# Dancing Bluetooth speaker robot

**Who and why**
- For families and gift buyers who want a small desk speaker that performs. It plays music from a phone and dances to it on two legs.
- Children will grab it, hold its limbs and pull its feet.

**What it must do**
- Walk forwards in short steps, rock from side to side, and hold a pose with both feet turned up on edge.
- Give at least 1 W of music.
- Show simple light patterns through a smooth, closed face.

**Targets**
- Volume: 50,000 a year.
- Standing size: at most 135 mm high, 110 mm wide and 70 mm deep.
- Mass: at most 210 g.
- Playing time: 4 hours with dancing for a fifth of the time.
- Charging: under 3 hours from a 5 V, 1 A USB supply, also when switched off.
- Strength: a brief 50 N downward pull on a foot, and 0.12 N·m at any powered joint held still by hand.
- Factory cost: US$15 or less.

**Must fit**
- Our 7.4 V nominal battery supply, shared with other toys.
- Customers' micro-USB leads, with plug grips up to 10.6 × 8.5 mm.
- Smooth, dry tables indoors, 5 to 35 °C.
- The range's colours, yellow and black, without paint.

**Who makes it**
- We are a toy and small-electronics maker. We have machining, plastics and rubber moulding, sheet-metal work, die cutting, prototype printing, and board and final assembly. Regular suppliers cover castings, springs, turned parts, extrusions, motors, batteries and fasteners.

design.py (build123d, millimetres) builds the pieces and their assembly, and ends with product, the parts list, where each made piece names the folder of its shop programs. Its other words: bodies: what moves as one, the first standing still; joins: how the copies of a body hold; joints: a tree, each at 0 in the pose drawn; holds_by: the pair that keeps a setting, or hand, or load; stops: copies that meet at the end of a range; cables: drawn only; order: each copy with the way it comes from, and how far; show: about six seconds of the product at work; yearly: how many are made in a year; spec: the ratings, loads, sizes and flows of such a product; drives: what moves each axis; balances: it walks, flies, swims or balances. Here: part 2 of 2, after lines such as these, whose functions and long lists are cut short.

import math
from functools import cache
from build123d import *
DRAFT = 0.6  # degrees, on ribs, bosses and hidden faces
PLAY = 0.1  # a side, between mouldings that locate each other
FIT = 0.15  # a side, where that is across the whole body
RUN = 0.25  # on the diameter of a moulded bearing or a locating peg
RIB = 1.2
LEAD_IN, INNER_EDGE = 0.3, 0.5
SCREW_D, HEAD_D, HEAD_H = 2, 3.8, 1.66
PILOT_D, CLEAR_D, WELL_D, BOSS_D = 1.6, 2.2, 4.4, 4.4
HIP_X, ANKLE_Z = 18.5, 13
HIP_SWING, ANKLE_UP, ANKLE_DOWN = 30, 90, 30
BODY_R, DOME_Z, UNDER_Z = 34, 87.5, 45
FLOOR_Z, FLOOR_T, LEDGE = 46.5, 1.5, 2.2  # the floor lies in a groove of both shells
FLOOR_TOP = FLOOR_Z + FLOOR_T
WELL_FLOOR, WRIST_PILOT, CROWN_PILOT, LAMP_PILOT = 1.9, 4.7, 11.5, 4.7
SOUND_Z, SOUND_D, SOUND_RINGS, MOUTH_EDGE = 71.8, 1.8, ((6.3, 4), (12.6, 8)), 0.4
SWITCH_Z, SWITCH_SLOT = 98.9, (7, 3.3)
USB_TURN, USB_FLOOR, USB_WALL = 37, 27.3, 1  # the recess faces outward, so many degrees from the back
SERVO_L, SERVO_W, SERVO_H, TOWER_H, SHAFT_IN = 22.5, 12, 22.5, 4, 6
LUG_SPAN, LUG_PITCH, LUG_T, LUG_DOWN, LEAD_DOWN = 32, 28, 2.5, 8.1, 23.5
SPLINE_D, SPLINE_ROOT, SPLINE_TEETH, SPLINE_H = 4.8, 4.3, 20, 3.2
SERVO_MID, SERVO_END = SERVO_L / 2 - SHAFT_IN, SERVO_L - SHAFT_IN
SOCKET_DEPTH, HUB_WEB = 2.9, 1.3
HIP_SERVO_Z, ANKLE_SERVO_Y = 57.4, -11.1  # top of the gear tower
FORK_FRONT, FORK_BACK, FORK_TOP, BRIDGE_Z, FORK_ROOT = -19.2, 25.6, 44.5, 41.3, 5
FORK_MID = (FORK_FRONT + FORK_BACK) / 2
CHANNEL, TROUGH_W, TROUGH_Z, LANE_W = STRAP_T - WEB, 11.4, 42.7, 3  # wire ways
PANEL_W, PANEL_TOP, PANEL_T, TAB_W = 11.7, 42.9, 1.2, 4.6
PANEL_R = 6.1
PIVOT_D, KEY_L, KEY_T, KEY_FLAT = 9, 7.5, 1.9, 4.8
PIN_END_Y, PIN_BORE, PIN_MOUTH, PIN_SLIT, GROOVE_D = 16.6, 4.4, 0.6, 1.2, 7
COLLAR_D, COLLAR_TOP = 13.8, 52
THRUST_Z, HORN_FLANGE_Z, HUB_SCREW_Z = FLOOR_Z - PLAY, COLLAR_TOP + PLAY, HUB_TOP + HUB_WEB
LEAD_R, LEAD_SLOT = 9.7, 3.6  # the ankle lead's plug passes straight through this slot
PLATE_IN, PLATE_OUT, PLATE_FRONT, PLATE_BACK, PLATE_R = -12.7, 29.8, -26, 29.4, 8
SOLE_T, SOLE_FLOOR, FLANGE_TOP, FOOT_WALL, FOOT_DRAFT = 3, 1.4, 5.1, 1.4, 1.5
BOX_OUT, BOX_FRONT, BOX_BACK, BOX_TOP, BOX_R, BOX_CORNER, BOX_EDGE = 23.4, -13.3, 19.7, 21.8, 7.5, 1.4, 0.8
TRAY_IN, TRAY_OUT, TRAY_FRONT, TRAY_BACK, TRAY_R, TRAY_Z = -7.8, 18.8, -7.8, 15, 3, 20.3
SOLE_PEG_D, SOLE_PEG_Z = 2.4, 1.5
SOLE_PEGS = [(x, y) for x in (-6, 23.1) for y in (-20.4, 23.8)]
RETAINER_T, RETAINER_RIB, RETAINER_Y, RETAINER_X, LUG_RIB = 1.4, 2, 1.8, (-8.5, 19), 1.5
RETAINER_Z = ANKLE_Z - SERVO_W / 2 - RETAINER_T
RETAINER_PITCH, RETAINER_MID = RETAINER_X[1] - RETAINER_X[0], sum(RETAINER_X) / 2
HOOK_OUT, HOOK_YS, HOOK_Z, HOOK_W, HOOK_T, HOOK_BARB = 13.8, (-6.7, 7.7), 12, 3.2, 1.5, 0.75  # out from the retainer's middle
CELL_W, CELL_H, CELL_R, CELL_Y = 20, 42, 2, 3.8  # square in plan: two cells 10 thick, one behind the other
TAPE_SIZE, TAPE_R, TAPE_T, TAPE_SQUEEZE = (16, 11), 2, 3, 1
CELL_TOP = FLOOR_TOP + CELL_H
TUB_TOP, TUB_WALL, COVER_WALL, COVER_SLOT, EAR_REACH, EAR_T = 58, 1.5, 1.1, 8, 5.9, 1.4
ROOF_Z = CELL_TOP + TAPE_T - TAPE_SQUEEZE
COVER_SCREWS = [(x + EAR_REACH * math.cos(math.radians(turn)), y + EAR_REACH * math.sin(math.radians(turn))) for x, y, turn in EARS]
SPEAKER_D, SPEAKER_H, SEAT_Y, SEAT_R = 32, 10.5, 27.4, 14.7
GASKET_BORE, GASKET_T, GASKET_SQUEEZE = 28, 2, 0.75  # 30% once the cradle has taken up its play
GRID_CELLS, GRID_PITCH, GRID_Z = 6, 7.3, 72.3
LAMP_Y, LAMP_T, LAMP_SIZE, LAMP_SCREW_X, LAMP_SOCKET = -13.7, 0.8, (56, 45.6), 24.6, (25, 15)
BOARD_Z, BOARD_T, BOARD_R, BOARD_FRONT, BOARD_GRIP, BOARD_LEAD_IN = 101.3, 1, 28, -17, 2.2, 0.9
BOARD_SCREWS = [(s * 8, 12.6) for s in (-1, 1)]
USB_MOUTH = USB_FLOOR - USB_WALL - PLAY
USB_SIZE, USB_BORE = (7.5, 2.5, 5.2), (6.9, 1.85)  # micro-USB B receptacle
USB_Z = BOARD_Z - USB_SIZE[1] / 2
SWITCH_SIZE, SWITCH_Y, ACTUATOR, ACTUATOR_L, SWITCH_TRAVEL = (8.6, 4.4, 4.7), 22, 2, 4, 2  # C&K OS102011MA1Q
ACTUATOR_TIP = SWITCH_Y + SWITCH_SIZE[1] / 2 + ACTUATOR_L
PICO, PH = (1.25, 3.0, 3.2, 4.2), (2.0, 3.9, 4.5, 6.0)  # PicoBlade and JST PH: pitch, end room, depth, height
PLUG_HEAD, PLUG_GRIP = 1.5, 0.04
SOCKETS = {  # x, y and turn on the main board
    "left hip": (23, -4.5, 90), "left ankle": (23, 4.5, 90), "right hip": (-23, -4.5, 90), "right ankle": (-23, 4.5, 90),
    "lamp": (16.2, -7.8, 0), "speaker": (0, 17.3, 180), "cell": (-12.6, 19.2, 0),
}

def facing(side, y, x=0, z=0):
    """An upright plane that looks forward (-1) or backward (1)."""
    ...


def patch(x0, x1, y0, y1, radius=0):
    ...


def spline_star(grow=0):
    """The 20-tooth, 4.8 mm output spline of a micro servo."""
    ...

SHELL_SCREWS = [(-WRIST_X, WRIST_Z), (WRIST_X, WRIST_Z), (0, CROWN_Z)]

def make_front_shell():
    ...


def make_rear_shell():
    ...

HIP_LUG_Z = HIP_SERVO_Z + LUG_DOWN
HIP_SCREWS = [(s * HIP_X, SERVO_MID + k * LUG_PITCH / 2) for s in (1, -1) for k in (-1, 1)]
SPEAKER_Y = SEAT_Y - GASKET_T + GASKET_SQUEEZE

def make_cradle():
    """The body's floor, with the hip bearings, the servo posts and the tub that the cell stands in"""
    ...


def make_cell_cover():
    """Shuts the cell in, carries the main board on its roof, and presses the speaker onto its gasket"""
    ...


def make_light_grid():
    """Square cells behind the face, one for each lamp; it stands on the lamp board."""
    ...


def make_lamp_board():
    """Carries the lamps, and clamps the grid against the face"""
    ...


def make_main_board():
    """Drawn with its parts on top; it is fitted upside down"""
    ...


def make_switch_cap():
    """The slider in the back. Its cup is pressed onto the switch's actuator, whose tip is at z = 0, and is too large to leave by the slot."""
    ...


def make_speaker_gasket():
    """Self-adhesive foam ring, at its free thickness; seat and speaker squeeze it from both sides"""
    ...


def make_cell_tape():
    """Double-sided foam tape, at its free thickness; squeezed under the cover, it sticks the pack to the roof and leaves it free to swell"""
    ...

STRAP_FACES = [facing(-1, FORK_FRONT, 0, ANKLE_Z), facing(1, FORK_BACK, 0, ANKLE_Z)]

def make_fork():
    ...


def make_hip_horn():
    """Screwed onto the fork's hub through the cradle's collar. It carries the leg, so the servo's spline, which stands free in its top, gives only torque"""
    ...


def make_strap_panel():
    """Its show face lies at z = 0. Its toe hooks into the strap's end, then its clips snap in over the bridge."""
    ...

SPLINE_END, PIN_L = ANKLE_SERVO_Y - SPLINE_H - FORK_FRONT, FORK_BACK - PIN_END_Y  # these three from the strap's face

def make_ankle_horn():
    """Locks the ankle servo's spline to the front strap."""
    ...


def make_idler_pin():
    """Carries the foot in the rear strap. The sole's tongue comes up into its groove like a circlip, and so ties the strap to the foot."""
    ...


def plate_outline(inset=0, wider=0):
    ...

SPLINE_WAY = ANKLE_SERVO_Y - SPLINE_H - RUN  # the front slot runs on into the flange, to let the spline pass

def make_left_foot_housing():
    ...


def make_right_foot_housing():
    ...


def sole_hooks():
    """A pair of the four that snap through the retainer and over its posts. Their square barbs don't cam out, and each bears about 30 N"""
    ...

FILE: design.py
def sole_tongues():
    """They close the pivot slots. The rear one runs in the idler pin's groove, and its wings bear on the inside of the housing's wall."""
    half, floor = (PIVOT_D + RUN) / 2, Plane.XY.offset(SOLE_FLOOR)
    front, back = BOX_FRONT + FIT, BOX_BACK - FIT - FOOT_WALL
    with BuildPart() as tongues:
        for y, diameter, below in ((front, PIVOT_D, 2.6), (back, GROOVE_D, 0.5)):
            extrude(floor * patch(-half, half, y, y + FOOT_WALL), ANKLE_Z - below - SOLE_FLOOR, taper=DRAFT)
            with BuildSketch(facing(1, y, 0, ANKLE_Z)):
                Circle((diameter + RUN) / 2)
            extrude(amount=FOOT_WALL, mode=Mode.SUBTRACT)
        extrude(floor * patch(PLAY - half, half - PLAY, SPLINE_WAY + PLAY, front + 0.5), FLANGE_TOP - SOLE_FLOOR)
        with BuildSketch(floor):
            add([patch(s * (half - 1.6), s * (half + 2), back - RIB, back - PLAY / 2) for s in (1, -1)])
        extrude(amount=ANKLE_Z - half - SOLE_FLOOR, taper=DRAFT)
        with BuildSketch(floor):
            add([patch(s * (half - 1.5), s * (half - PLAY), back - 0.5, back + 0.5) for s in (1, -1)])
        extrude(amount=ANKLE_Z - half - SOLE_FLOOR)
    return tongues.part


@cache
def make_left_sole():
    boss_top = FLANGE_TOP - FOOT_WALL - PLAY
    with BuildPart() as sole:
        extrude(Plane.XY.offset(SOLE_T) * plate_outline(), SOLE_T, dir=(0, 0, -1), taper=FOOT_DRAFT)
        fillet(sole.edges().group_by(Axis.Z)[0], BOX_EDGE)
        extrude(Plane.XY.offset(SOLE_T) * plate_outline(FOOT_WALL + 0.1), SOLE_T - SOLE_FLOOR, dir=(0, 0, -1), mode=Mode.SUBTRACT)
        fillet(sole.edges().filter_by_position(Axis.Z, SOLE_FLOOR - 0.01, SOLE_FLOOR + 0.01), INNER_EDGE)
        floor = Plane.XY.offset(SOLE_FLOOR)
        with BuildSketch(floor):  # ribs and peg sockets
            add(patch(-0.5, 0.5, PLATE_FRONT + 1, PLATE_BACK - 1))
            for y in (-17, *HOOK_YS):
                add(patch(PLATE_IN + 1, PLATE_OUT - 1, y - 0.5, y + 0.5))
        extrude(amount=SOLE_T - SOLE_FLOOR - 0.2)
        with BuildSketch(floor):
            with Locations(*SOLE_PEGS):
                Circle(SOLE_PEG_D / 2 + 1.1)
        extrude(amount=boss_top - SOLE_FLOOR)
        with Locations(*[(x, y, boss_top) for x, y in SOLE_PEGS]):
            CounterSinkHole(SOLE_PEG_D / 2, SOLE_PEG_D / 2 + 0.2, boss_top - SOLE_PEG_Z + 0.3)
        add(sole_tongues())
        with Locations(*[(RETAINER_MID, y, 0) for y in HOOK_YS]):
            add(sole_hooks())
    return sole.part


@cache
def make_right_sole():
    with BuildPart() as sole:
        add(make_left_sole())
        mirror(about=Plane.YZ, mode=Mode.REPLACE)
    return sole.part


@cache
def make_servo_retainer():
    """Holds the ankle servo up in its box, and carries the posts that the sole hooks over"""
    post, half = HOOK_OUT + FIT, HOOK_W / 2 + FIT
    inner, outer = post - HOOK_T - HOOK_BARB - RUN, post + RETAINER_T
    front, back = (y - RETAINER_Y for y in HOOK_YS)
    at_hooks = lambda x0, x1: [patch(s * x0, s * x1, y - half, y + half) for s in (1, -1) for y in (front, back)]
    with BuildSketch() as frame:
        add(patch(-outer, outer, front - half - RIB, back + half + RIB, RIB))
        add(at_hooks(inner, post), mode=Mode.SUBTRACT)
    with BuildPart() as retainer:
        with BuildSketch():
            add(frame.sketch)
            with GridLocations(RETAINER_PITCH, 0, 2, 1):
                Circle(BOSS_D / 2)
                Circle(CLEAR_D / 2, mode=Mode.SUBTRACT)
        extrude(amount=RETAINER_T)
        with BuildSketch():  # ribs round the windows lead the hooks' pull to the screws
            add(frame.sketch)
            add(patch(RIB - inner, inner - RIB, front - half, back + half, 1), mode=Mode.SUBTRACT)
            add([patch(s * inner, s * outer, front + half + RIB, back - half - RIB) for s in (1, -1)], mode=Mode.SUBTRACT)
        extrude(amount=-RETAINER_RIB)
        with BuildSketch(Plane.XY.offset(RETAINER_T)):
            add(at_hooks(post, outer - PLAY))
        extrude(amount=HOOK_Z - RETAINER_Z - RETAINER_T, taper=DRAFT)
    return retainer.part


# ---------------------------------------------------------------- bought parts


@cache
def make_servo_case():
    """The shaft leaves the gear tower at the origin, along +z; motor, gears, potentiometer and board are inside."""
    bottom = -TOWER_H - SERVO_H
    with BuildPart() as case:
        extrude(Plane.XY.offset(bottom) * patch(-SHAFT_IN, SERVO_END, -SERVO_W / 2, SERVO_W / 2, 0.8), SERVO_H)
        with BuildSketch(Plane.XY.offset(-TOWER_H)):
            Circle(SERVO_W / 2 - 0.1)
            with Locations((3.2, 0)):
                SlotOverall(11.6, 5.6)
        extrude(amount=TOWER_H)
        with BuildSketch(Plane.XY.offset(-LUG_DOWN - LUG_T)):
            with Locations((SERVO_MID, 0)):
                RectangleRounded(LUG_SPAN, SERVO_W, 2)
                with GridLocations(LUG_PITCH, 0, 2, 1):
                    Circle(CLEAR_D / 2, mode=Mode.SUBTRACT)
        extrude(amount=LUG_T)
        for z in (-LUG_DOWN - LUG_T - 1.5, bottom + 4.5):  # seams of the three case pieces
            with BuildSketch(Plane.XY.offset(z)):
                add(patch(-SHAFT_IN - 1, SERVO_END + 1, -SERVO_W, SERVO_W))
                add(patch(-SHAFT_IN + 0.2, SERVO_END - 0.2, -SERVO_W / 2 + 0.2, SERVO_W / 2 - 0.2, 0.6), mode=Mode.SUBTRACT)
            extrude(amount=0.3, mode=Mode.SUBTRACT)
        with Locations((SERVO_MID, 0, bottom)):
            with GridLocations(SERVO_L - 3.4, SERVO_W - 3.4, 2, 2):
                Hole(1.1, 0.6)
        with Locations((-SHAFT_IN, 0, -LEAD_DOWN)):
            Box(1, 3.8, 1.4)
        Hole(SPLINE_D / 2 + 0.03, TOWER_H)
    return case.part


@cache
def make_servo_output():
    with BuildPart() as shaft:
        with BuildSketch():
            Circle(SPLINE_D / 2)
        extrude(amount=-TOWER_H + 0.05)
        extrude(spline_star(), SPLINE_H)
        with Locations((0, 0, SPLINE_H)):
            Hole(PILOT_D / 2, 5.6)
    return shaft.part


@cache
def make_speaker():
    """Its front rim lies at z = 0, its magnet below."""
    rim = SPEAKER_D / 2
    with BuildPart() as speaker:
        with BuildSketch(Plane.XZ):
            Polygon((0, -1.2), (3, -1.5), (5.5, -2.8), (rim - 3.6, -1), (rim - 2.8, -0.5), (rim - 2, -1), (rim - 2, 0), (rim, 0), (rim, -2.2),
                    (rim - 1.5, -2.2), (9.5, -6), (9, -6), (9, -SPEAKER_H), (0, -SPEAKER_H), align=None)
        revolve(axis=Axis.Z)
        with Locations((0, 12, -4.4)):  # solder tags
            Box(8, 3, 2)
    return speaker.part


@cache
def make_cell():
    """Two pouch cells 102040 in series and in one sleeve, with their protection board under the tape at the top."""
    with BuildPart() as cell:
        with BuildSketch():
            RectangleRounded(CELL_W, CELL_W, CELL_R)
        extrude(amount=CELL_H)
        chamfer(cell.edges().group_by(Axis.Z)[-1], 1.2)
    return cell.part


@cache
def make_usb_socket():
    """Micro-USB B receptacle: its mouth at the origin, looking along +z, the board toward +y."""
    def section(width, height):
        w, h = width / 2, height / 2
        return [(-w, -h), (w, -h), (w, h - 0.8), (w - 0.75, h), (-w + 0.75, h), (-w, h - 0.8)]

    with BuildPart() as socket:
        with BuildSketch():
            Polygon(*section(*USB_SIZE[:2]), align=None)
        extrude(amount=-USB_SIZE[2])
        with BuildSketch():
            Polygon(*section(*USB_BORE), align=None)
            with Locations((0, -0.35)):
                Rectangle(5, 0.6, mode=Mode.SUBTRACT)
        extrude(amount=-3.6, mode=Mode.SUBTRACT)
    return socket.part


@cache
def make_switch_body():
    with BuildPart() as body:
        with Locations((0, 0, BOARD_Z - SWITCH_SIZE[2] / 2 - SWITCH_Z)):
            Box(*SWITCH_SIZE)
        with Locations((0, SWITCH_SIZE[1] / 2, 0)):
            Box(ACTUATOR + SWITCH_TRAVEL, 5, ACTUATOR + 0.1, mode=Mode.SUBTRACT)
    return body.part


@cache
def make_switch_knob():
    with BuildPart() as knob:
        with BuildSketch(facing(1, SWITCH_SIZE[1] / 2 - 2.45)):
            Rectangle(ACTUATOR, ACTUATOR)
        extrude(amount=ACTUATOR_L + 2.45)
    return knob.part


def plug_section(ways, series, grow=0):
    """A plug's nose, with the rib that keys it."""
    pitch, ends, depth, _ = series
    with BuildSketch() as sketch:
        Rectangle((ways - 1) * pitch + ends - 1 + grow, depth - 1.2 + grow)
        with Locations((0, depth / 2 - 0.5)):
            Rectangle(1 + grow, 1)
    return sketch.sketch


@cache
def make_socket(ways, series):
    pitch, ends, depth, height = series
    with BuildPart() as socket:
        with BuildSketch():
            Rectangle((ways - 1) * pitch + ends, depth)
        extrude(amount=height)
        extrude(Plane.XY.offset(1.2) * plug_section(ways, series), height, mode=Mode.SUBTRACT)
    return socket.part


@cache
def make_plug(ways, series):
    pitch, ends, depth, height = series
    with BuildPart() as plug:
        extrude(Plane.XY.offset(1.2) * plug_section(ways, series, PLUG_GRIP), height - 1.2)
        with BuildSketch(Plane.XY.offset(height)):
            Rectangle((ways - 1) * pitch + ends, depth - 0.4)
        extrude(amount=PLUG_HEAD)
    return plug.part


@cache
def make_screw(length):
    """Pan-head thread-forming screw with a cross recess."""
    with BuildPart() as screw:
        with BuildSketch(Plane.XZ):
            Polygon((0, -length), (0.2, -length), (SCREW_D / 2, 1.6 - length), (SCREW_D / 2, 0), (HEAD_D / 2, 0), (HEAD_D / 2, 0.96), (1.3, HEAD_H), (0, HEAD_H), align=None)
        revolve(axis=Axis.Z)
        with BuildSketch(Plane.XY.offset(HEAD_H)):
            Rectangle(2.1, 0.5)
            Rectangle(0.5, 2.1)
        extrude(amount=-0.9, mode=Mode.SUBTRACT)
    return screw.part


# ---------------------------------------------------------------- assembly

SIDES = {"left": 1, "right": -1}
DOWN = Rot(0, 180, 0)
legs = [Pos(s * HIP_X, 0, 0) for s in SIDES.values()]
hip_servos = [Plane((s * HIP_X, 0, HIP_SERVO_Z), x_dir=(0, 1, 0), z_dir=(0, 0, -1)).location for s in SIDES.values()]
ankle_servos = [Plane((s * HIP_X, ANKLE_SERVO_Y, ANKLE_Z), x_dir=(s, 0, 0), z_dir=(0, -1, 0)).location for s in SIDES.values()]
front_straps, rear_straps = ([leg * face.location for leg in legs] for face in STRAP_FACES)
lamp_board = facing(-1, LAMP_Y + LAMP_T, 0, GRID_Z).location
sockets = {name: Pos(x, y, BOARD_Z) * DOWN * Rot(0, 0, turn) for name, (x, y, turn) in SOCKETS.items()}
servo_sockets = [sockets[f"{side} {joint}"] for joint in ("hip", "ankle") for side in SIDES]
lamp_sockets = [sockets["lamp"], lamp_board * Pos(*LAMP_SOCKET) * DOWN * Rot(0, 0, 90)]

if __name__ == "__main__":
    assembly = Compound(children=[
        Pos() * make_cradle(),  # Cradle-1
        Pos() * make_front_shell(),  # Front shell-1
        Pos() * make_rear_shell(),  # Rear shell-1
        *[place * make_fork() for place in legs],  # Leg fork
        *[place * make_hip_horn() for place in legs],  # Hip horn
        *[place * make_strap_panel() for place in front_straps + rear_straps],  # Strap panel
        *[place * make_ankle_horn() for place in front_straps],  # Ankle horn
        *[place * make_idler_pin() for place in rear_straps],  # Idler pin
        legs[0] * make_left_foot_housing(),  # Left foot housing-1
        legs[1] * make_right_foot_housing(),  # Right foot housing-1
        legs[0] * make_left_sole(),  # Left sole-1
        legs[1] * make_right_sole(),  # Right sole-1
        *[Pos(s * (HIP_X + RETAINER_MID), RETAINER_Y, RETAINER_Z) * make_servo_retainer() for s in SIDES.values()],  # Servo retainer
        *[place * make_servo_case() for place in hip_servos + ankle_servos],  # Servo case
        *[place * make_servo_output() for place in hip_servos + ankle_servos],  # Servo output
        *[Pos(x, y, HIP_LUG_Z + LUG_T) * make_screw(8) for x, y in HIP_SCREWS],  # Lug screw
        *[leg * Pos(0, 0, HUB_SCREW_Z) * make_screw(8) for leg in legs],  # Hub screw
        *[place * Pos(0, 0, HUB_WEB - SPLINE_END) * make_screw(6) for place in front_straps],  # Spline screw
        *[Pos(s * (HIP_X + x), RETAINER_Y, RETAINER_Z) * DOWN * make_screw(6) for s in SIDES.values() for x in RETAINER_X],  # Retainer screw
        *[facing(1, WELL_FLOOR, x, z).location * make_screw(6) for x, z in SHELL_SCREWS],  # Shell screw
        Pos(0, CELL_Y, FLOOR_TOP) * make_cell(),  # Cell-1
        Pos(0, CELL_Y, CELL_TOP - TAPE_SQUEEZE / 2) * Rot(0, 0, 90) * make_cell_tape(),  # Cell tape-1
        Pos() * make_cell_cover(),  # Cell cover-1
        *[Pos(x, y, TUB_TOP + EAR_T) * make_screw(6) for x, y in COVER_SCREWS],  # Cover screw
        facing(1, SPEAKER_Y, 0, SOUND_Z).location * make_speaker(),  # Speaker-1
        facing(-1, SEAT_Y + GASKET_SQUEEZE / 2, 0, SOUND_Z).location * make_speaker_gasket(),  # Speaker gasket-1
        lamp_board * make_lamp_board(),  # Lamp board-1
        lamp_board * Pos(0, 0, LAMP_T) * make_light_grid(),  # Light grid-1
        *[lamp_board * Pos(x, 0, 0) * DOWN * make_screw(5) for x in (-LAMP_SCREW_X, LAMP_SCREW_X)],  # Board screw
        Pos(0, 0, BOARD_Z + BOARD_T) * DOWN * make_main_board(),  # Main board-1
        *[Pos(x, y, BOARD_Z + BOARD_T) * make_screw(6) for x, y in BOARD_SCREWS],  # Main board screw
        Rot(0, 0, -USB_TURN) * facing(1, USB_MOUTH, 0, USB_Z).location * make_usb_socket(),  # USB socket-1
        Pos(0, SWITCH_Y, SWITCH_Z) * make_switch_body(),  # Switch body-1
        Pos(SWITCH_TRAVEL / 2, SWITCH_Y, SWITCH_Z) * make_switch_knob(),  # Switch knob-1
        facing(1, ACTUATOR_TIP, SWITCH_TRAVEL / 2, SWITCH_Z).location * make_switch_cap(),  # Switch cap-1
        *[place * make_socket(3, PICO) for place in servo_sockets],  # Servo socket
        *[place * make_plug(3, PICO) for place in servo_sockets],  # Servo plug
        *[place * make_socket(5, PICO) for place in lamp_sockets],  # Lamp socket
        *[place * make_plug(5, PICO) for place in lamp_sockets],  # Lamp plug
        sockets["speaker"] * make_socket(2, PICO),  # Speaker socket-1
        sockets["speaker"] * make_plug(2, PICO),  # Speaker plug-1
        sockets["cell"] * make_socket(3, PH),  # Cell socket-1
        sockets["cell"] * make_plug(3, PH),  # Cell plug-1
    ])

UP, BELOW, AHEAD, BEHIND, OUT, IN = [0, 0, 1], [0, 0, -1], [0, -1, 0], [0, 1, 0], [1, 0, 0], [-1, 0, 0]
CORE_D, SERVO_CORES = 0.8, ("brown", "red", "orange")
AT_PLUG = (0, PICO[0] / CORE_D, 0)  # the cores spread to the plug's pitch
PLUG_Z = BOARD_Z - PICO[3] - PLUG_HEAD


def copies(piece, *numbers):
    return [f"{piece}-{n}" for n in numbers]


def put(names, way, travel):
    return {"put": names, "from": way, "travel": travel}


def swing_in(names, side, y):
    """Strap panels go in toe first, and swing up against the strap."""
    return {"put": names, "turn": {"at": [0, y, ANKLE_Z - PANEL_R], "axis": [-side, 0, 0], "angle": 15}, "path": [[0, side * 0.2, 0.65], [0, side * 12, 0]]}


def lead(d, finish, points, side=1):
    """A wire through (body, place, direction) points, given for the left side."""
    flip = lambda v: [side * v[0], *v[1:]]
    return {"d": d, "finish": finish, "through": [[body, flip(at), flip(way)] for body, at, way in points]}


def ribbon(colours, points, side=1):
    """Cores side by side through (body, place, direction, across) points."""
    shift = lambda at, across, k: [p + (k - (len(colours) - 1) / 2) * CORE_D * q for p, q in zip(at, across)]
    return [lead(CORE_D, f"{colour} plastic", [(body, shift(at, across, k), way) for body, at, way, across in points], side) for k, colour in enumerate(colours)]


def hip_lead(side):
    x, y, _ = SOCKETS["left hip"]
    out = HIP_SERVO_Z + LEAD_DOWN
    return ribbon(SERVO_CORES, [
        ("body", (HIP_X, -SHAFT_IN - 0.5, out), AHEAD, OUT), ("body", (HIP_X, -SHAFT_IN - 3.8, out + 3.3), UP, OUT),
        ("body", (HIP_X + 2.5, -7.2, DOME_Z + 2.5), (0.5, 0.7, 1), (0.8, 0.6, -0.3)), ("body", (x, y, PLUG_Z), UP, AT_PLUG)], SIDES[side])


def ankle_lead(side):
    """Three separate cores. Nothing holds them between the servo and the strap: some 55 mm lie free in a loop behind the servo and in the
    idler pin's bore, and share the ankle's turn. They go on up the rear strap, along the bridge, through the floor's slot and in a slack wave to the board."""
    x, y, _ = SOCKETS["left ankle"]
    foot, leg = f"{side} foot", f"{side} leg"
    out, base = ANKLE_SERVO_Y + LEAD_DOWN, ANKLE_SERVO_Y + TOWER_H + SERVO_H
    gap, channel = base + 1.35, FORK_BACK - PANEL_T - 0.7
    end, low = HIP_X - SHAFT_IN - 0.5, ANKLE_Z - 8
    return ribbon(SERVO_CORES, [
        (foot, (end, out, ANKLE_Z), IN, UP), (foot, (end - 3.3, out + 0.7, ANKLE_Z - 3.8), (0, 0.2, -1), (-0.45, 0.87, 0.2)),
        (foot, (end + 1.5, base - 1, low), OUT, BEHIND), (foot, (HIP_X + 5, base - 0.5, low), OUT, BEHIND), (foot, (HIP_X + 11, gap, low), OUT, BEHIND),
        (foot, (HIP_X + 11, gap, ANKLE_Z), IN, (0, 0.7, -0.7)), (foot, (HIP_X + 3.4, base + 0.6, ANKLE_Z - 0.4), IN, BELOW),
        (foot, (HIP_X - 0.2, base + 4, ANKLE_Z - 0.6), BEHIND, (0.85, 0, -0.5)),
        (leg, (HIP_X, channel, ANKLE_Z + 4), UP, OUT), (leg, (HIP_X, channel - 1.2, BRIDGE_Z - FORK_ROOT), UP, OUT),
        (leg, (HIP_X, LEAD_R + 5.5, TROUGH_Z + 0.5), AHEAD, OUT), (leg, (HIP_X, LEAD_R + 3.4, TROUGH_Z + 0.5), AHEAD, OUT), (leg, (HIP_X, LEAD_R, FLOOR_Z + 0.4), UP, OUT),
        ("body", (HIP_X + 5.5, LEAD_R, COLLAR_TOP + 2), (1, 0, 0.5), (0.3, -0.7, -0.6)), ("body", (HIP_X + 9.5, LEAD_R - 3, HIP_SERVO_Z + 4), (0, -0.6, 1), (0, -0.85, -0.5)),
        ("body", (HIP_X + 10, -1, SOUND_Z), UP, (1, -0.6, 0)), ("body", (HIP_X + 8, y, HIP_SERVO_Z + LEAD_DOWN + 3), (-0.3, 0.2, 1), (1, 0.6, 0)),
        ("body", (x, y, PLUG_Z), UP, AT_PLUG)], SIDES[side])


def speaker_wire(k, finish):
    """With a loop long enough to plug it in before the back goes on."""
    x, y, _ = SOCKETS["speaker"]
    return lead(CORE_D, finish, [
        ("body", (2.5 * k, SPEAKER_Y - 5.4, SOUND_Z + 12), AHEAD), ("body", (6.5, y + 0.5 * k, SOUND_Z + 13 + 0.4 * k), OUT), ("body", (17, y + 0.5 * k, SOUND_Z + 13), OUT),
        ("body", (17, y + 0.5 * k, ROOF_Z), IN), ("body", (x + 4.5, y + 0.5 * k, ROOF_Z - 0.4 * k), IN), ("body", (x + 0.6 * k, y, PLUG_Z), UP)])


def cell_wire(k, finish):
    """Out through the cover's slot."""
    x, y, _ = SOCKETS["cell"]
    top, across = CELL_TOP + 0.6, CELL_Y + 1.15 * k
    return lead(1.1, finish, [
        ("body", (-7, across, top), IN), ("body", (-12, across, top), IN), ("body", (-17 + 1.15 * k, CELL_Y + 5, top - 1), (0, 1, -0.3)),
        ("body", (x - 1 + 1.8 * k, y - 4.5, CELL_TOP - 1.2), (0.4, 1, 0)), ("body", (x + PH[0] * k, y, BOARD_Z - PH[3] - PLUG_HEAD), UP)])


def lamp_lead():
    """With a loop long enough to lift the face away and unplug it."""
    x, y, _ = SOCKETS["lamp"]
    start = (LAMP_SOCKET[0], LAMP_Y + LAMP_T + PICO[3] + PLUG_HEAD, GRID_Z + LAMP_SOCKET[1])
    return ribbon(("black", "red", "white", "yellow", "blue"), [
        ("body", start, BEHIND, (0, 0, PICO[0] / CORE_D)), ("body", (27.5, 5, start[2]), BEHIND, UP), ("body", (21.5, 12, start[2]), IN, UP),
        ("body", (x, 6, start[2]), AHEAD, UP), ("body", (x, -3.5, start[2] + 1.5), (0, -1, 0.4), IN), ("body", (x, y, PLUG_Z), UP, (-PICO[0] / CORE_D, 0, 0))])

def leg_steps(side, n):
    """A whole leg is built on the bench. Its lead's plug goes through the rear strap's hole, and the cores are slipped into the idler pin."""
    name = side.capitalize()
    foot = {"group": f"{side} foot", "steps": [
        {"put": [f"{name} foot housing-1"]}, put([f"Servo case-{n + 2}", f"Servo output-{n + 2}"], BELOW, 25),
        put([f"Servo retainer-{n}"], BELOW, 12), put(copies("Retainer screw", 2 * n - 1, 2 * n), BELOW, 15)]}
    return {"group": f"{side} leg", "steps": [
        {"put": [f"Leg fork-{n}"]}, foot, {"put": [f"@{side} foot"], "path": [[0, 0.55, 0], [0, 0, -25]]}, put([f"Idler pin-{n}"], BEHIND, 15),
        put([f"Ankle horn-{n}"], AHEAD, 20),  # the tester holds the servo 30 degrees off its middle, and a nest holds the foot square to the fork
        put([f"Spline screw-{n}"], AHEAD, 20), put([f"{name} sole-1"], BELOW, 18),
        swing_in([f"Strap panel-{n}"], -1, FORK_FRONT), swing_in([f"Strap panel-{n + 2}"], 1, FORK_BACK)]}


def made(folder, finish, material="ABS"):
    return {"folder": folder, "material": material, "finish": finish}


def connector(name, grams):
    return {"bought": name, "material": "PA6", "finish": "white plastic", "grams": grams}


YELLOW, BLACK = "#f7e21a plastic", "#18191d plastic"
PACK_V, RAIL_V = 7.4, 4
STALL, SERVO_OHMS = 0.12, 7.4  # N m at 3.7 V, as servos of this class give; on the edge of one sole the weight asks 0.052
SERVO = f"micro servo 9 g, 3.5 to 6 V, 262:1 gears, {STALL} N m and 0.5 A at stall at 3.7 V, lead of three separate fine-stranded cores"
SWITCH = "slide switch SPDT right angle OS102011MA1Q 12 V 0.1 A"
PLUGGED = [(f"{kind} plug-{n}", f"{kind} socket-{n}") for kind, count in (("Servo", 4), ("Lamp", 2), ("Speaker", 1), ("Cell", 1)) for n in range(1, count + 1)]
ON_MAIN_BOARD = ["USB socket-1", *copies("Servo socket", 1, 2, 3, 4), "Lamp socket-1", "Speaker socket-1", "Cell socket-1"]
AXES = [f"{side} {joint}" for joint in ("hip", "ankle") for side in SIDES]
LEAN, TUCK, STRIDE, TIPTOE = 15, 10, 20, 15  # degrees


def pose(seconds, *angles):
    return {"move": dict(zip(AXES, angles)), "seconds": seconds}


def stride(stance, start, end):
    """The free foot pushes the body over the other, whose sole stays flat. It is then drawn up 8 mm, swung forward by the hips, and set down."""
    ankles = lambda free: (LEAN, free)[::SIDES[stance]]
    return [pose(0.4, start, start, *ankles(-ANKLE_DOWN)), pose(0.2, start, start, *ankles(-TUCK)), pose(0.4, end, end, *ankles(-TUCK)), pose(0.3, end, end, 0, 0)]


product = {
    "name": "E1 dancing Bluetooth speaker robot",
    "yearly": 50000,
    "pieces": {
        "Front shell": made("front_shell", YELLOW),
        "Rear shell": made("rear_shell", YELLOW),
        "Cradle": made("cradle", YELLOW),
        "Leg fork": made("leg_fork", BLACK, "PC/ABS"),  # tougher than ABS, for falls onto one foot
        "Cell cover": made("cell_cover", BLACK),
        "Switch cap": made("switch_cap", BLACK),
        "Hip horn": made("hip_horn", "black plastic", "acetal (POM)"),
        "Strap panel": made("strap_panel", BLACK),
        "Ankle horn": made("ankle_horn", "black plastic", "acetal (POM)"),
        "Idler pin": made("idler_pin", "black plastic", "acetal (POM)"),
        "Left foot housing": made("left_foot_housing", BLACK),
        "Right foot housing": made("right_foot_housing", BLACK),
        "Left sole": made("left_sole", YELLOW),
        "Right sole": made("right_sole", YELLOW),
        "Servo retainer": made("servo_retainer", BLACK),
        "Light grid": made("light_grid", "white plastic"),
        "Main board": made("main_board", "green", "FR4"),
        "Lamp board": made("lamp_board", "green", "FR4"),
        "Speaker gasket": made("speaker_gasket", "black foam", "foam"),
        "Cell tape": made("cell_tape", "black foam", "foam"),
        "Servo case": {"bought": SERVO, "material": "ABS", "finish": "#1f45b5 plastic", "grams": 8.7},
        "Servo output": {"bought": SERVO, "material": "acetal (POM)", "finish": "white plastic", "grams": 0.3},
        "Speaker": {"bought": "loudspeaker 32 mm 4 ohm 2 W", "material": "steel", "finish": "blackened steel", "grams": 10},
        "Cell": {"bought": "lithium polymer pack 2S 7.4 V 800 mAh 5 C, two cells 102040 with balancing protection board and thermistor", "finish": "aluminium", "grams": 32},
        "USB socket": {"bought": "micro-USB B socket 5 V 1.8 A", "material": "stainless steel 304", "finish": "stainless steel", "grams": 0.3},
        "Switch body": {"bought": SWITCH, "material": "steel", "finish": "#4a2418 plastic", "grams": 0.4},
        "Switch knob": {"bought": SWITCH, "material": "PA6", "finish": "black plastic", "grams": 0.1},
        "Servo socket": connector("PicoBlade header 3 way 1 A", 0.1),
        "Servo plug": connector("PicoBlade plug 3 way 1 A", 0.1),
        "Lamp socket": connector("PicoBlade header 5 way 1 A", 0.15),
        "Lamp plug": connector("PicoBlade plug 5 way 1 A", 0.15),
        "Speaker socket": connector("PicoBlade header 2 way 1 A", 0.1),
        "Speaker plug": connector("PicoBlade plug 2 way 1 A", 0.1),
        "Cell socket": connector("JST PH header 3 way 2 A", 0.2),
        "Cell plug": connector("JST PH plug 3 way 2 A", 0.2),
        "Lug screw": {"bought": "TAPPING 2x8"},
        "Spline screw": {"bought": "TAPPING 2x6"},
        "Hub screw": {"bought": "TAPPING 2x8"},
        "Cover screw": {"bought": "TAPPING 2x6"},
        "Main board screw": {"bought": "TAPPING 2x6"},
        "Retainer screw": {"bought": "TAPPING 2x6"},
        "Shell screw": {"bought": "TAPPING 2x6"},
        "Board screw": {"bought": "TAPPING 2x5"},
    },
    "bodies": {
        "body": ["Cradle-1"],
        **{f"{side} leg": [*[f"{piece}-{n}" for piece in ("Leg fork", "Hip horn", "Hub screw", "Ankle horn", "Spline screw", "Idler pin")],
                           *copies("Strap panel", n, n + 2), *copies("Servo output", n, n + 2)]
           for n, side in enumerate(SIDES, 1)},
        **{f"{side} foot": [f"{side.capitalize()} foot housing-1", f"{side.capitalize()} sole-1", f"Servo case-{n + 2}", f"Servo retainer-{n}",
                            *copies("Retainer screw", 2 * n - 1, 2 * n)]
           for n, side in enumerate(SIDES, 1)},
        "knob": ["Switch knob-1", "Switch cap-1"],
    },
    "joins": [
        *[[f"Strap panel-{n + k}", f"Leg fork-{n}", "snap"] for n in (1, 2) for k in (0, 2)],
        *[[f"{side.capitalize()} sole-1", f"Servo retainer-{n}", "snap"] for n, side in enumerate(SIDES, 1)],
        ["Speaker gasket-1", "Rear shell-1", "glue"], ["Speaker-1", "Speaker gasket-1", "glue"],  # the foam's own adhesive, on both faces
        ["Cell tape-1", "Cell-1", "glue"], ["Cell tape-1", "Cell cover-1", "glue"],  # the tape's acrylic adhesive, on both faces
        ["Switch cap-1", "Switch knob-1", "press"],
        *[[part, "Main board-1", "solder"] for part in ON_MAIN_BOARD + ["Switch body-1"]],
        ["Lamp socket-2", "Lamp board-1", "solder"],
        *[[plug, socket, "press"] for plug, socket in PLUGGED],  # the plugs latch on ramps and pull out again
    ],
    # Each range holds with the other leg straight; turned against each other, the hips bring the feet together at 16 degrees, and the controller stops short of that.
    "joints": [
        *[{"name": f"{side} hip", "type": "hinge", "on": "body", "moves": f"{side} leg", "at": [s * HIP_X, 0, FLOOR_Z], "axis": UP, "range": [-HIP_SWING, HIP_SWING]}
          for side, s in SIDES.items()],
        *[{"name": f"{side} ankle", "type": "hinge", "on": f"{side} leg", "moves": f"{side} foot", "at": [s * HIP_X, FORK_MID, ANKLE_Z], "axis": [0, -s, 0],
           "range": [-ANKLE_DOWN, ANKLE_UP]} for side, s in SIDES.items()],
        {"name": "power switch", "type": "slide", "on": "body", "moves": "knob", "at": [SWITCH_TRAVEL / 2, SWITCH_Y, SWITCH_Z], "axis": [-1, 0, 0],
         "range": [0, SWITCH_TRAVEL], "holds_by": ["Switch knob-1", "Switch body-1"]},
    ],
    "stops": [{"joint": "power switch", "at": at, "between": ["Switch knob-1", "Switch body-1"]} for at in (0, SWITCH_TRAVEL)],
    "drives": [{"joint": axis, "by": [f"Servo case-{n}", f"Servo output-{n}"], "rated": 0.05, "peak": STALL, "speed": 400} for n, axis in enumerate(AXES, 1)],
    "balances": True,
    # VBUS    5 V, 0.8 A from the USB socket: the step-up charger only, which gives the pack 0.4 A and reads its thermistor by the white wire.
    # VBAT    7.4 V (6.6 to 8.4) from the protected pack, by the red and black wires, the 2 A JST PH plug and a 2 A fuse: 1.7 A at the peak, 1.9 A when nearly empty.
    # VSYS    4 V, 3 A from a step-down converter that the slide switch enables: the switch cuts all servos, sound and lamps. The peak is 2.7 A:
    #         four stalled servos 2.16, the class D amplifier 0.35 (1.2 W into the 4 ohm speaker, by two wires), the lamp board 0.04 (five-core lead), +3V3 0.15.
    # VSERVO  VSYS behind a shunt, by which the controller sees a stall; it then drops the pulses, and the servos go limp. Each servo has its own H-bridge
    #         and potentiometer, a three-core lead and a 1 A plug; the two ankle leads, which flex, have a 0.75 A resettable fuse each.
    # +3V3    0.15 A from a linear regulator on VSYS: the ESP32 module, which is the Bluetooth receiver and the controller.
    # Servo plugs, from pin 1: brown GND, red supply, orange pulses. Both lamp plugs: black GND, red VSYS, white DATA, yellow LATCH, blue CLOCK.
    "cables": [
        *[core for side in SIDES for core in hip_lead(side) + ankle_lead(side)], *lamp_lead(),
        speaker_wire(1, "red plastic"), speaker_wire(-1, "black plastic"),
        cell_wire(1, "red plastic"), cell_wire(0, "black plastic"), cell_wire(-1, "white plastic"),
    ],
    # No tooth of a spline is a master. Each servo is powered by a tester while its spline is engaged, and a nest holds the link at zero; what is
    # left, half a tooth or 9 degrees at most, is measured in the same nest at the final test and stored as a trim. The servos' 180 degrees leave room for it.
    "order": [
        {"put": ["Cradle-1"]},
        *[step for n, side in enumerate(SIDES, 1) for step in (leg_steps(side, n), put([f"@{side} leg"], BELOW, 15))],  # the plug goes ahead, up through the open slot
        put(copies("Hip horn", 1, 2), UP, 25),
        put(copies("Hub screw", 1, 2), UP, 25),
        put(["Cell-1"], UP, 20),  # against the tub's rear wall, with a broad face of a pouch to the front
        put(["Cell tape-1"], UP, 10),
        put(["Cell cover-1"], UP, 40),
        put(copies("Cover screw", 1, 2), UP, 50),
        *[put([f"Servo case-{n}", f"Servo output-{n}"], UP, 50) for n in (1, 2)],  # the tester holds it at its middle, and the nest holds the leg straight
        put(copies("Lug screw", 1, 2, 3, 4), UP, 40),
        {"group": "main board", "steps": [
            {"put": ["Main board-1"]}, put(ON_MAIN_BOARD, BELOW, 10), put(["Switch body-1", "Switch knob-1"], BELOW, 10), put(["Switch cap-1"], BEHIND, 8)]},
        put(["@main board"], UP, 20),
        put(copies("Main board screw", 1, 2), UP, 15),
        *[{"put": plugs, "path": [[0, 0, -5], [s * 20, 0, 0]]} for plugs, s in ((copies("Servo plug", 1, 3), 1), (copies("Servo plug", 2, 4), -1))],
        *[{"put": [plug], "path": [[0, 0, -drop], [0, s * 20, 0]]} for plug, drop, s in (("Lamp plug-1", 5, -1), ("Speaker plug-1", 5, 1), ("Cell plug-1", 6.5, 1))],
        {"group": "back", "steps": [{"put": ["Rear shell-1"]}, put(["Speaker gasket-1"], AHEAD, 30), put(["Speaker-1"], AHEAD, 30)]},
        put(["@back"], BEHIND, 40),
        {"group": "lamps", "steps": [{"put": ["Lamp board-1"]}, put(["Lamp socket-2"], BEHIND, 8), put(["Light grid-1"], AHEAD, 8)]},
        {"group": "front", "steps": [{"put": ["Front shell-1"]}, put(["@lamps"], BEHIND, 22), put(copies("Board screw", 1, 2), BEHIND, 22), put(["Lamp plug-2"], BEHIND, 15)]},
        put(["@front"], AHEAD, 30),
        put(copies("Shell screw", 1, 2, 3), BEHIND, 40),
    ],
    "show": [
        {"move": {"power switch": SWITCH_TRAVEL}, "light": True, "seconds": 0.3},
        *stride("left", 0, -STRIDE), *stride("right", -STRIDE, STRIDE), *stride("left", STRIDE, 0),
        pose(0.3, 0, 0, -TIPTOE, -TIPTOE), pose(0.3, 0, 0, 0, 0),
        pose(0.7, 0, 0, ANKLE_UP, ANKLE_UP), pose(0.2, 0, 0, ANKLE_UP, ANKLE_UP), pose(0.7, 0, 0, 0, 0),
    ],
    # The pack's 5.9 Wh give 4 hours of music (0.8 W) with dances for a fifth of the time (2.4 W more); 6 hours if it stands still, 1.5 if it never does.
    "spec": {"size": [97, 55, 122], "grams": 162, "volts": PACK_V, "run_hours": 4, "loads": [
        *[{"joint": axis, "newton_metres": STALL} for axis in AXES],
        {"on": "Left foot housing-1", "newtons": 50, "way": BELOW, "at": [HIP_X, FORK_MID, TRAY_Z]},  # a child's brief pull on a foot
    ]},
}
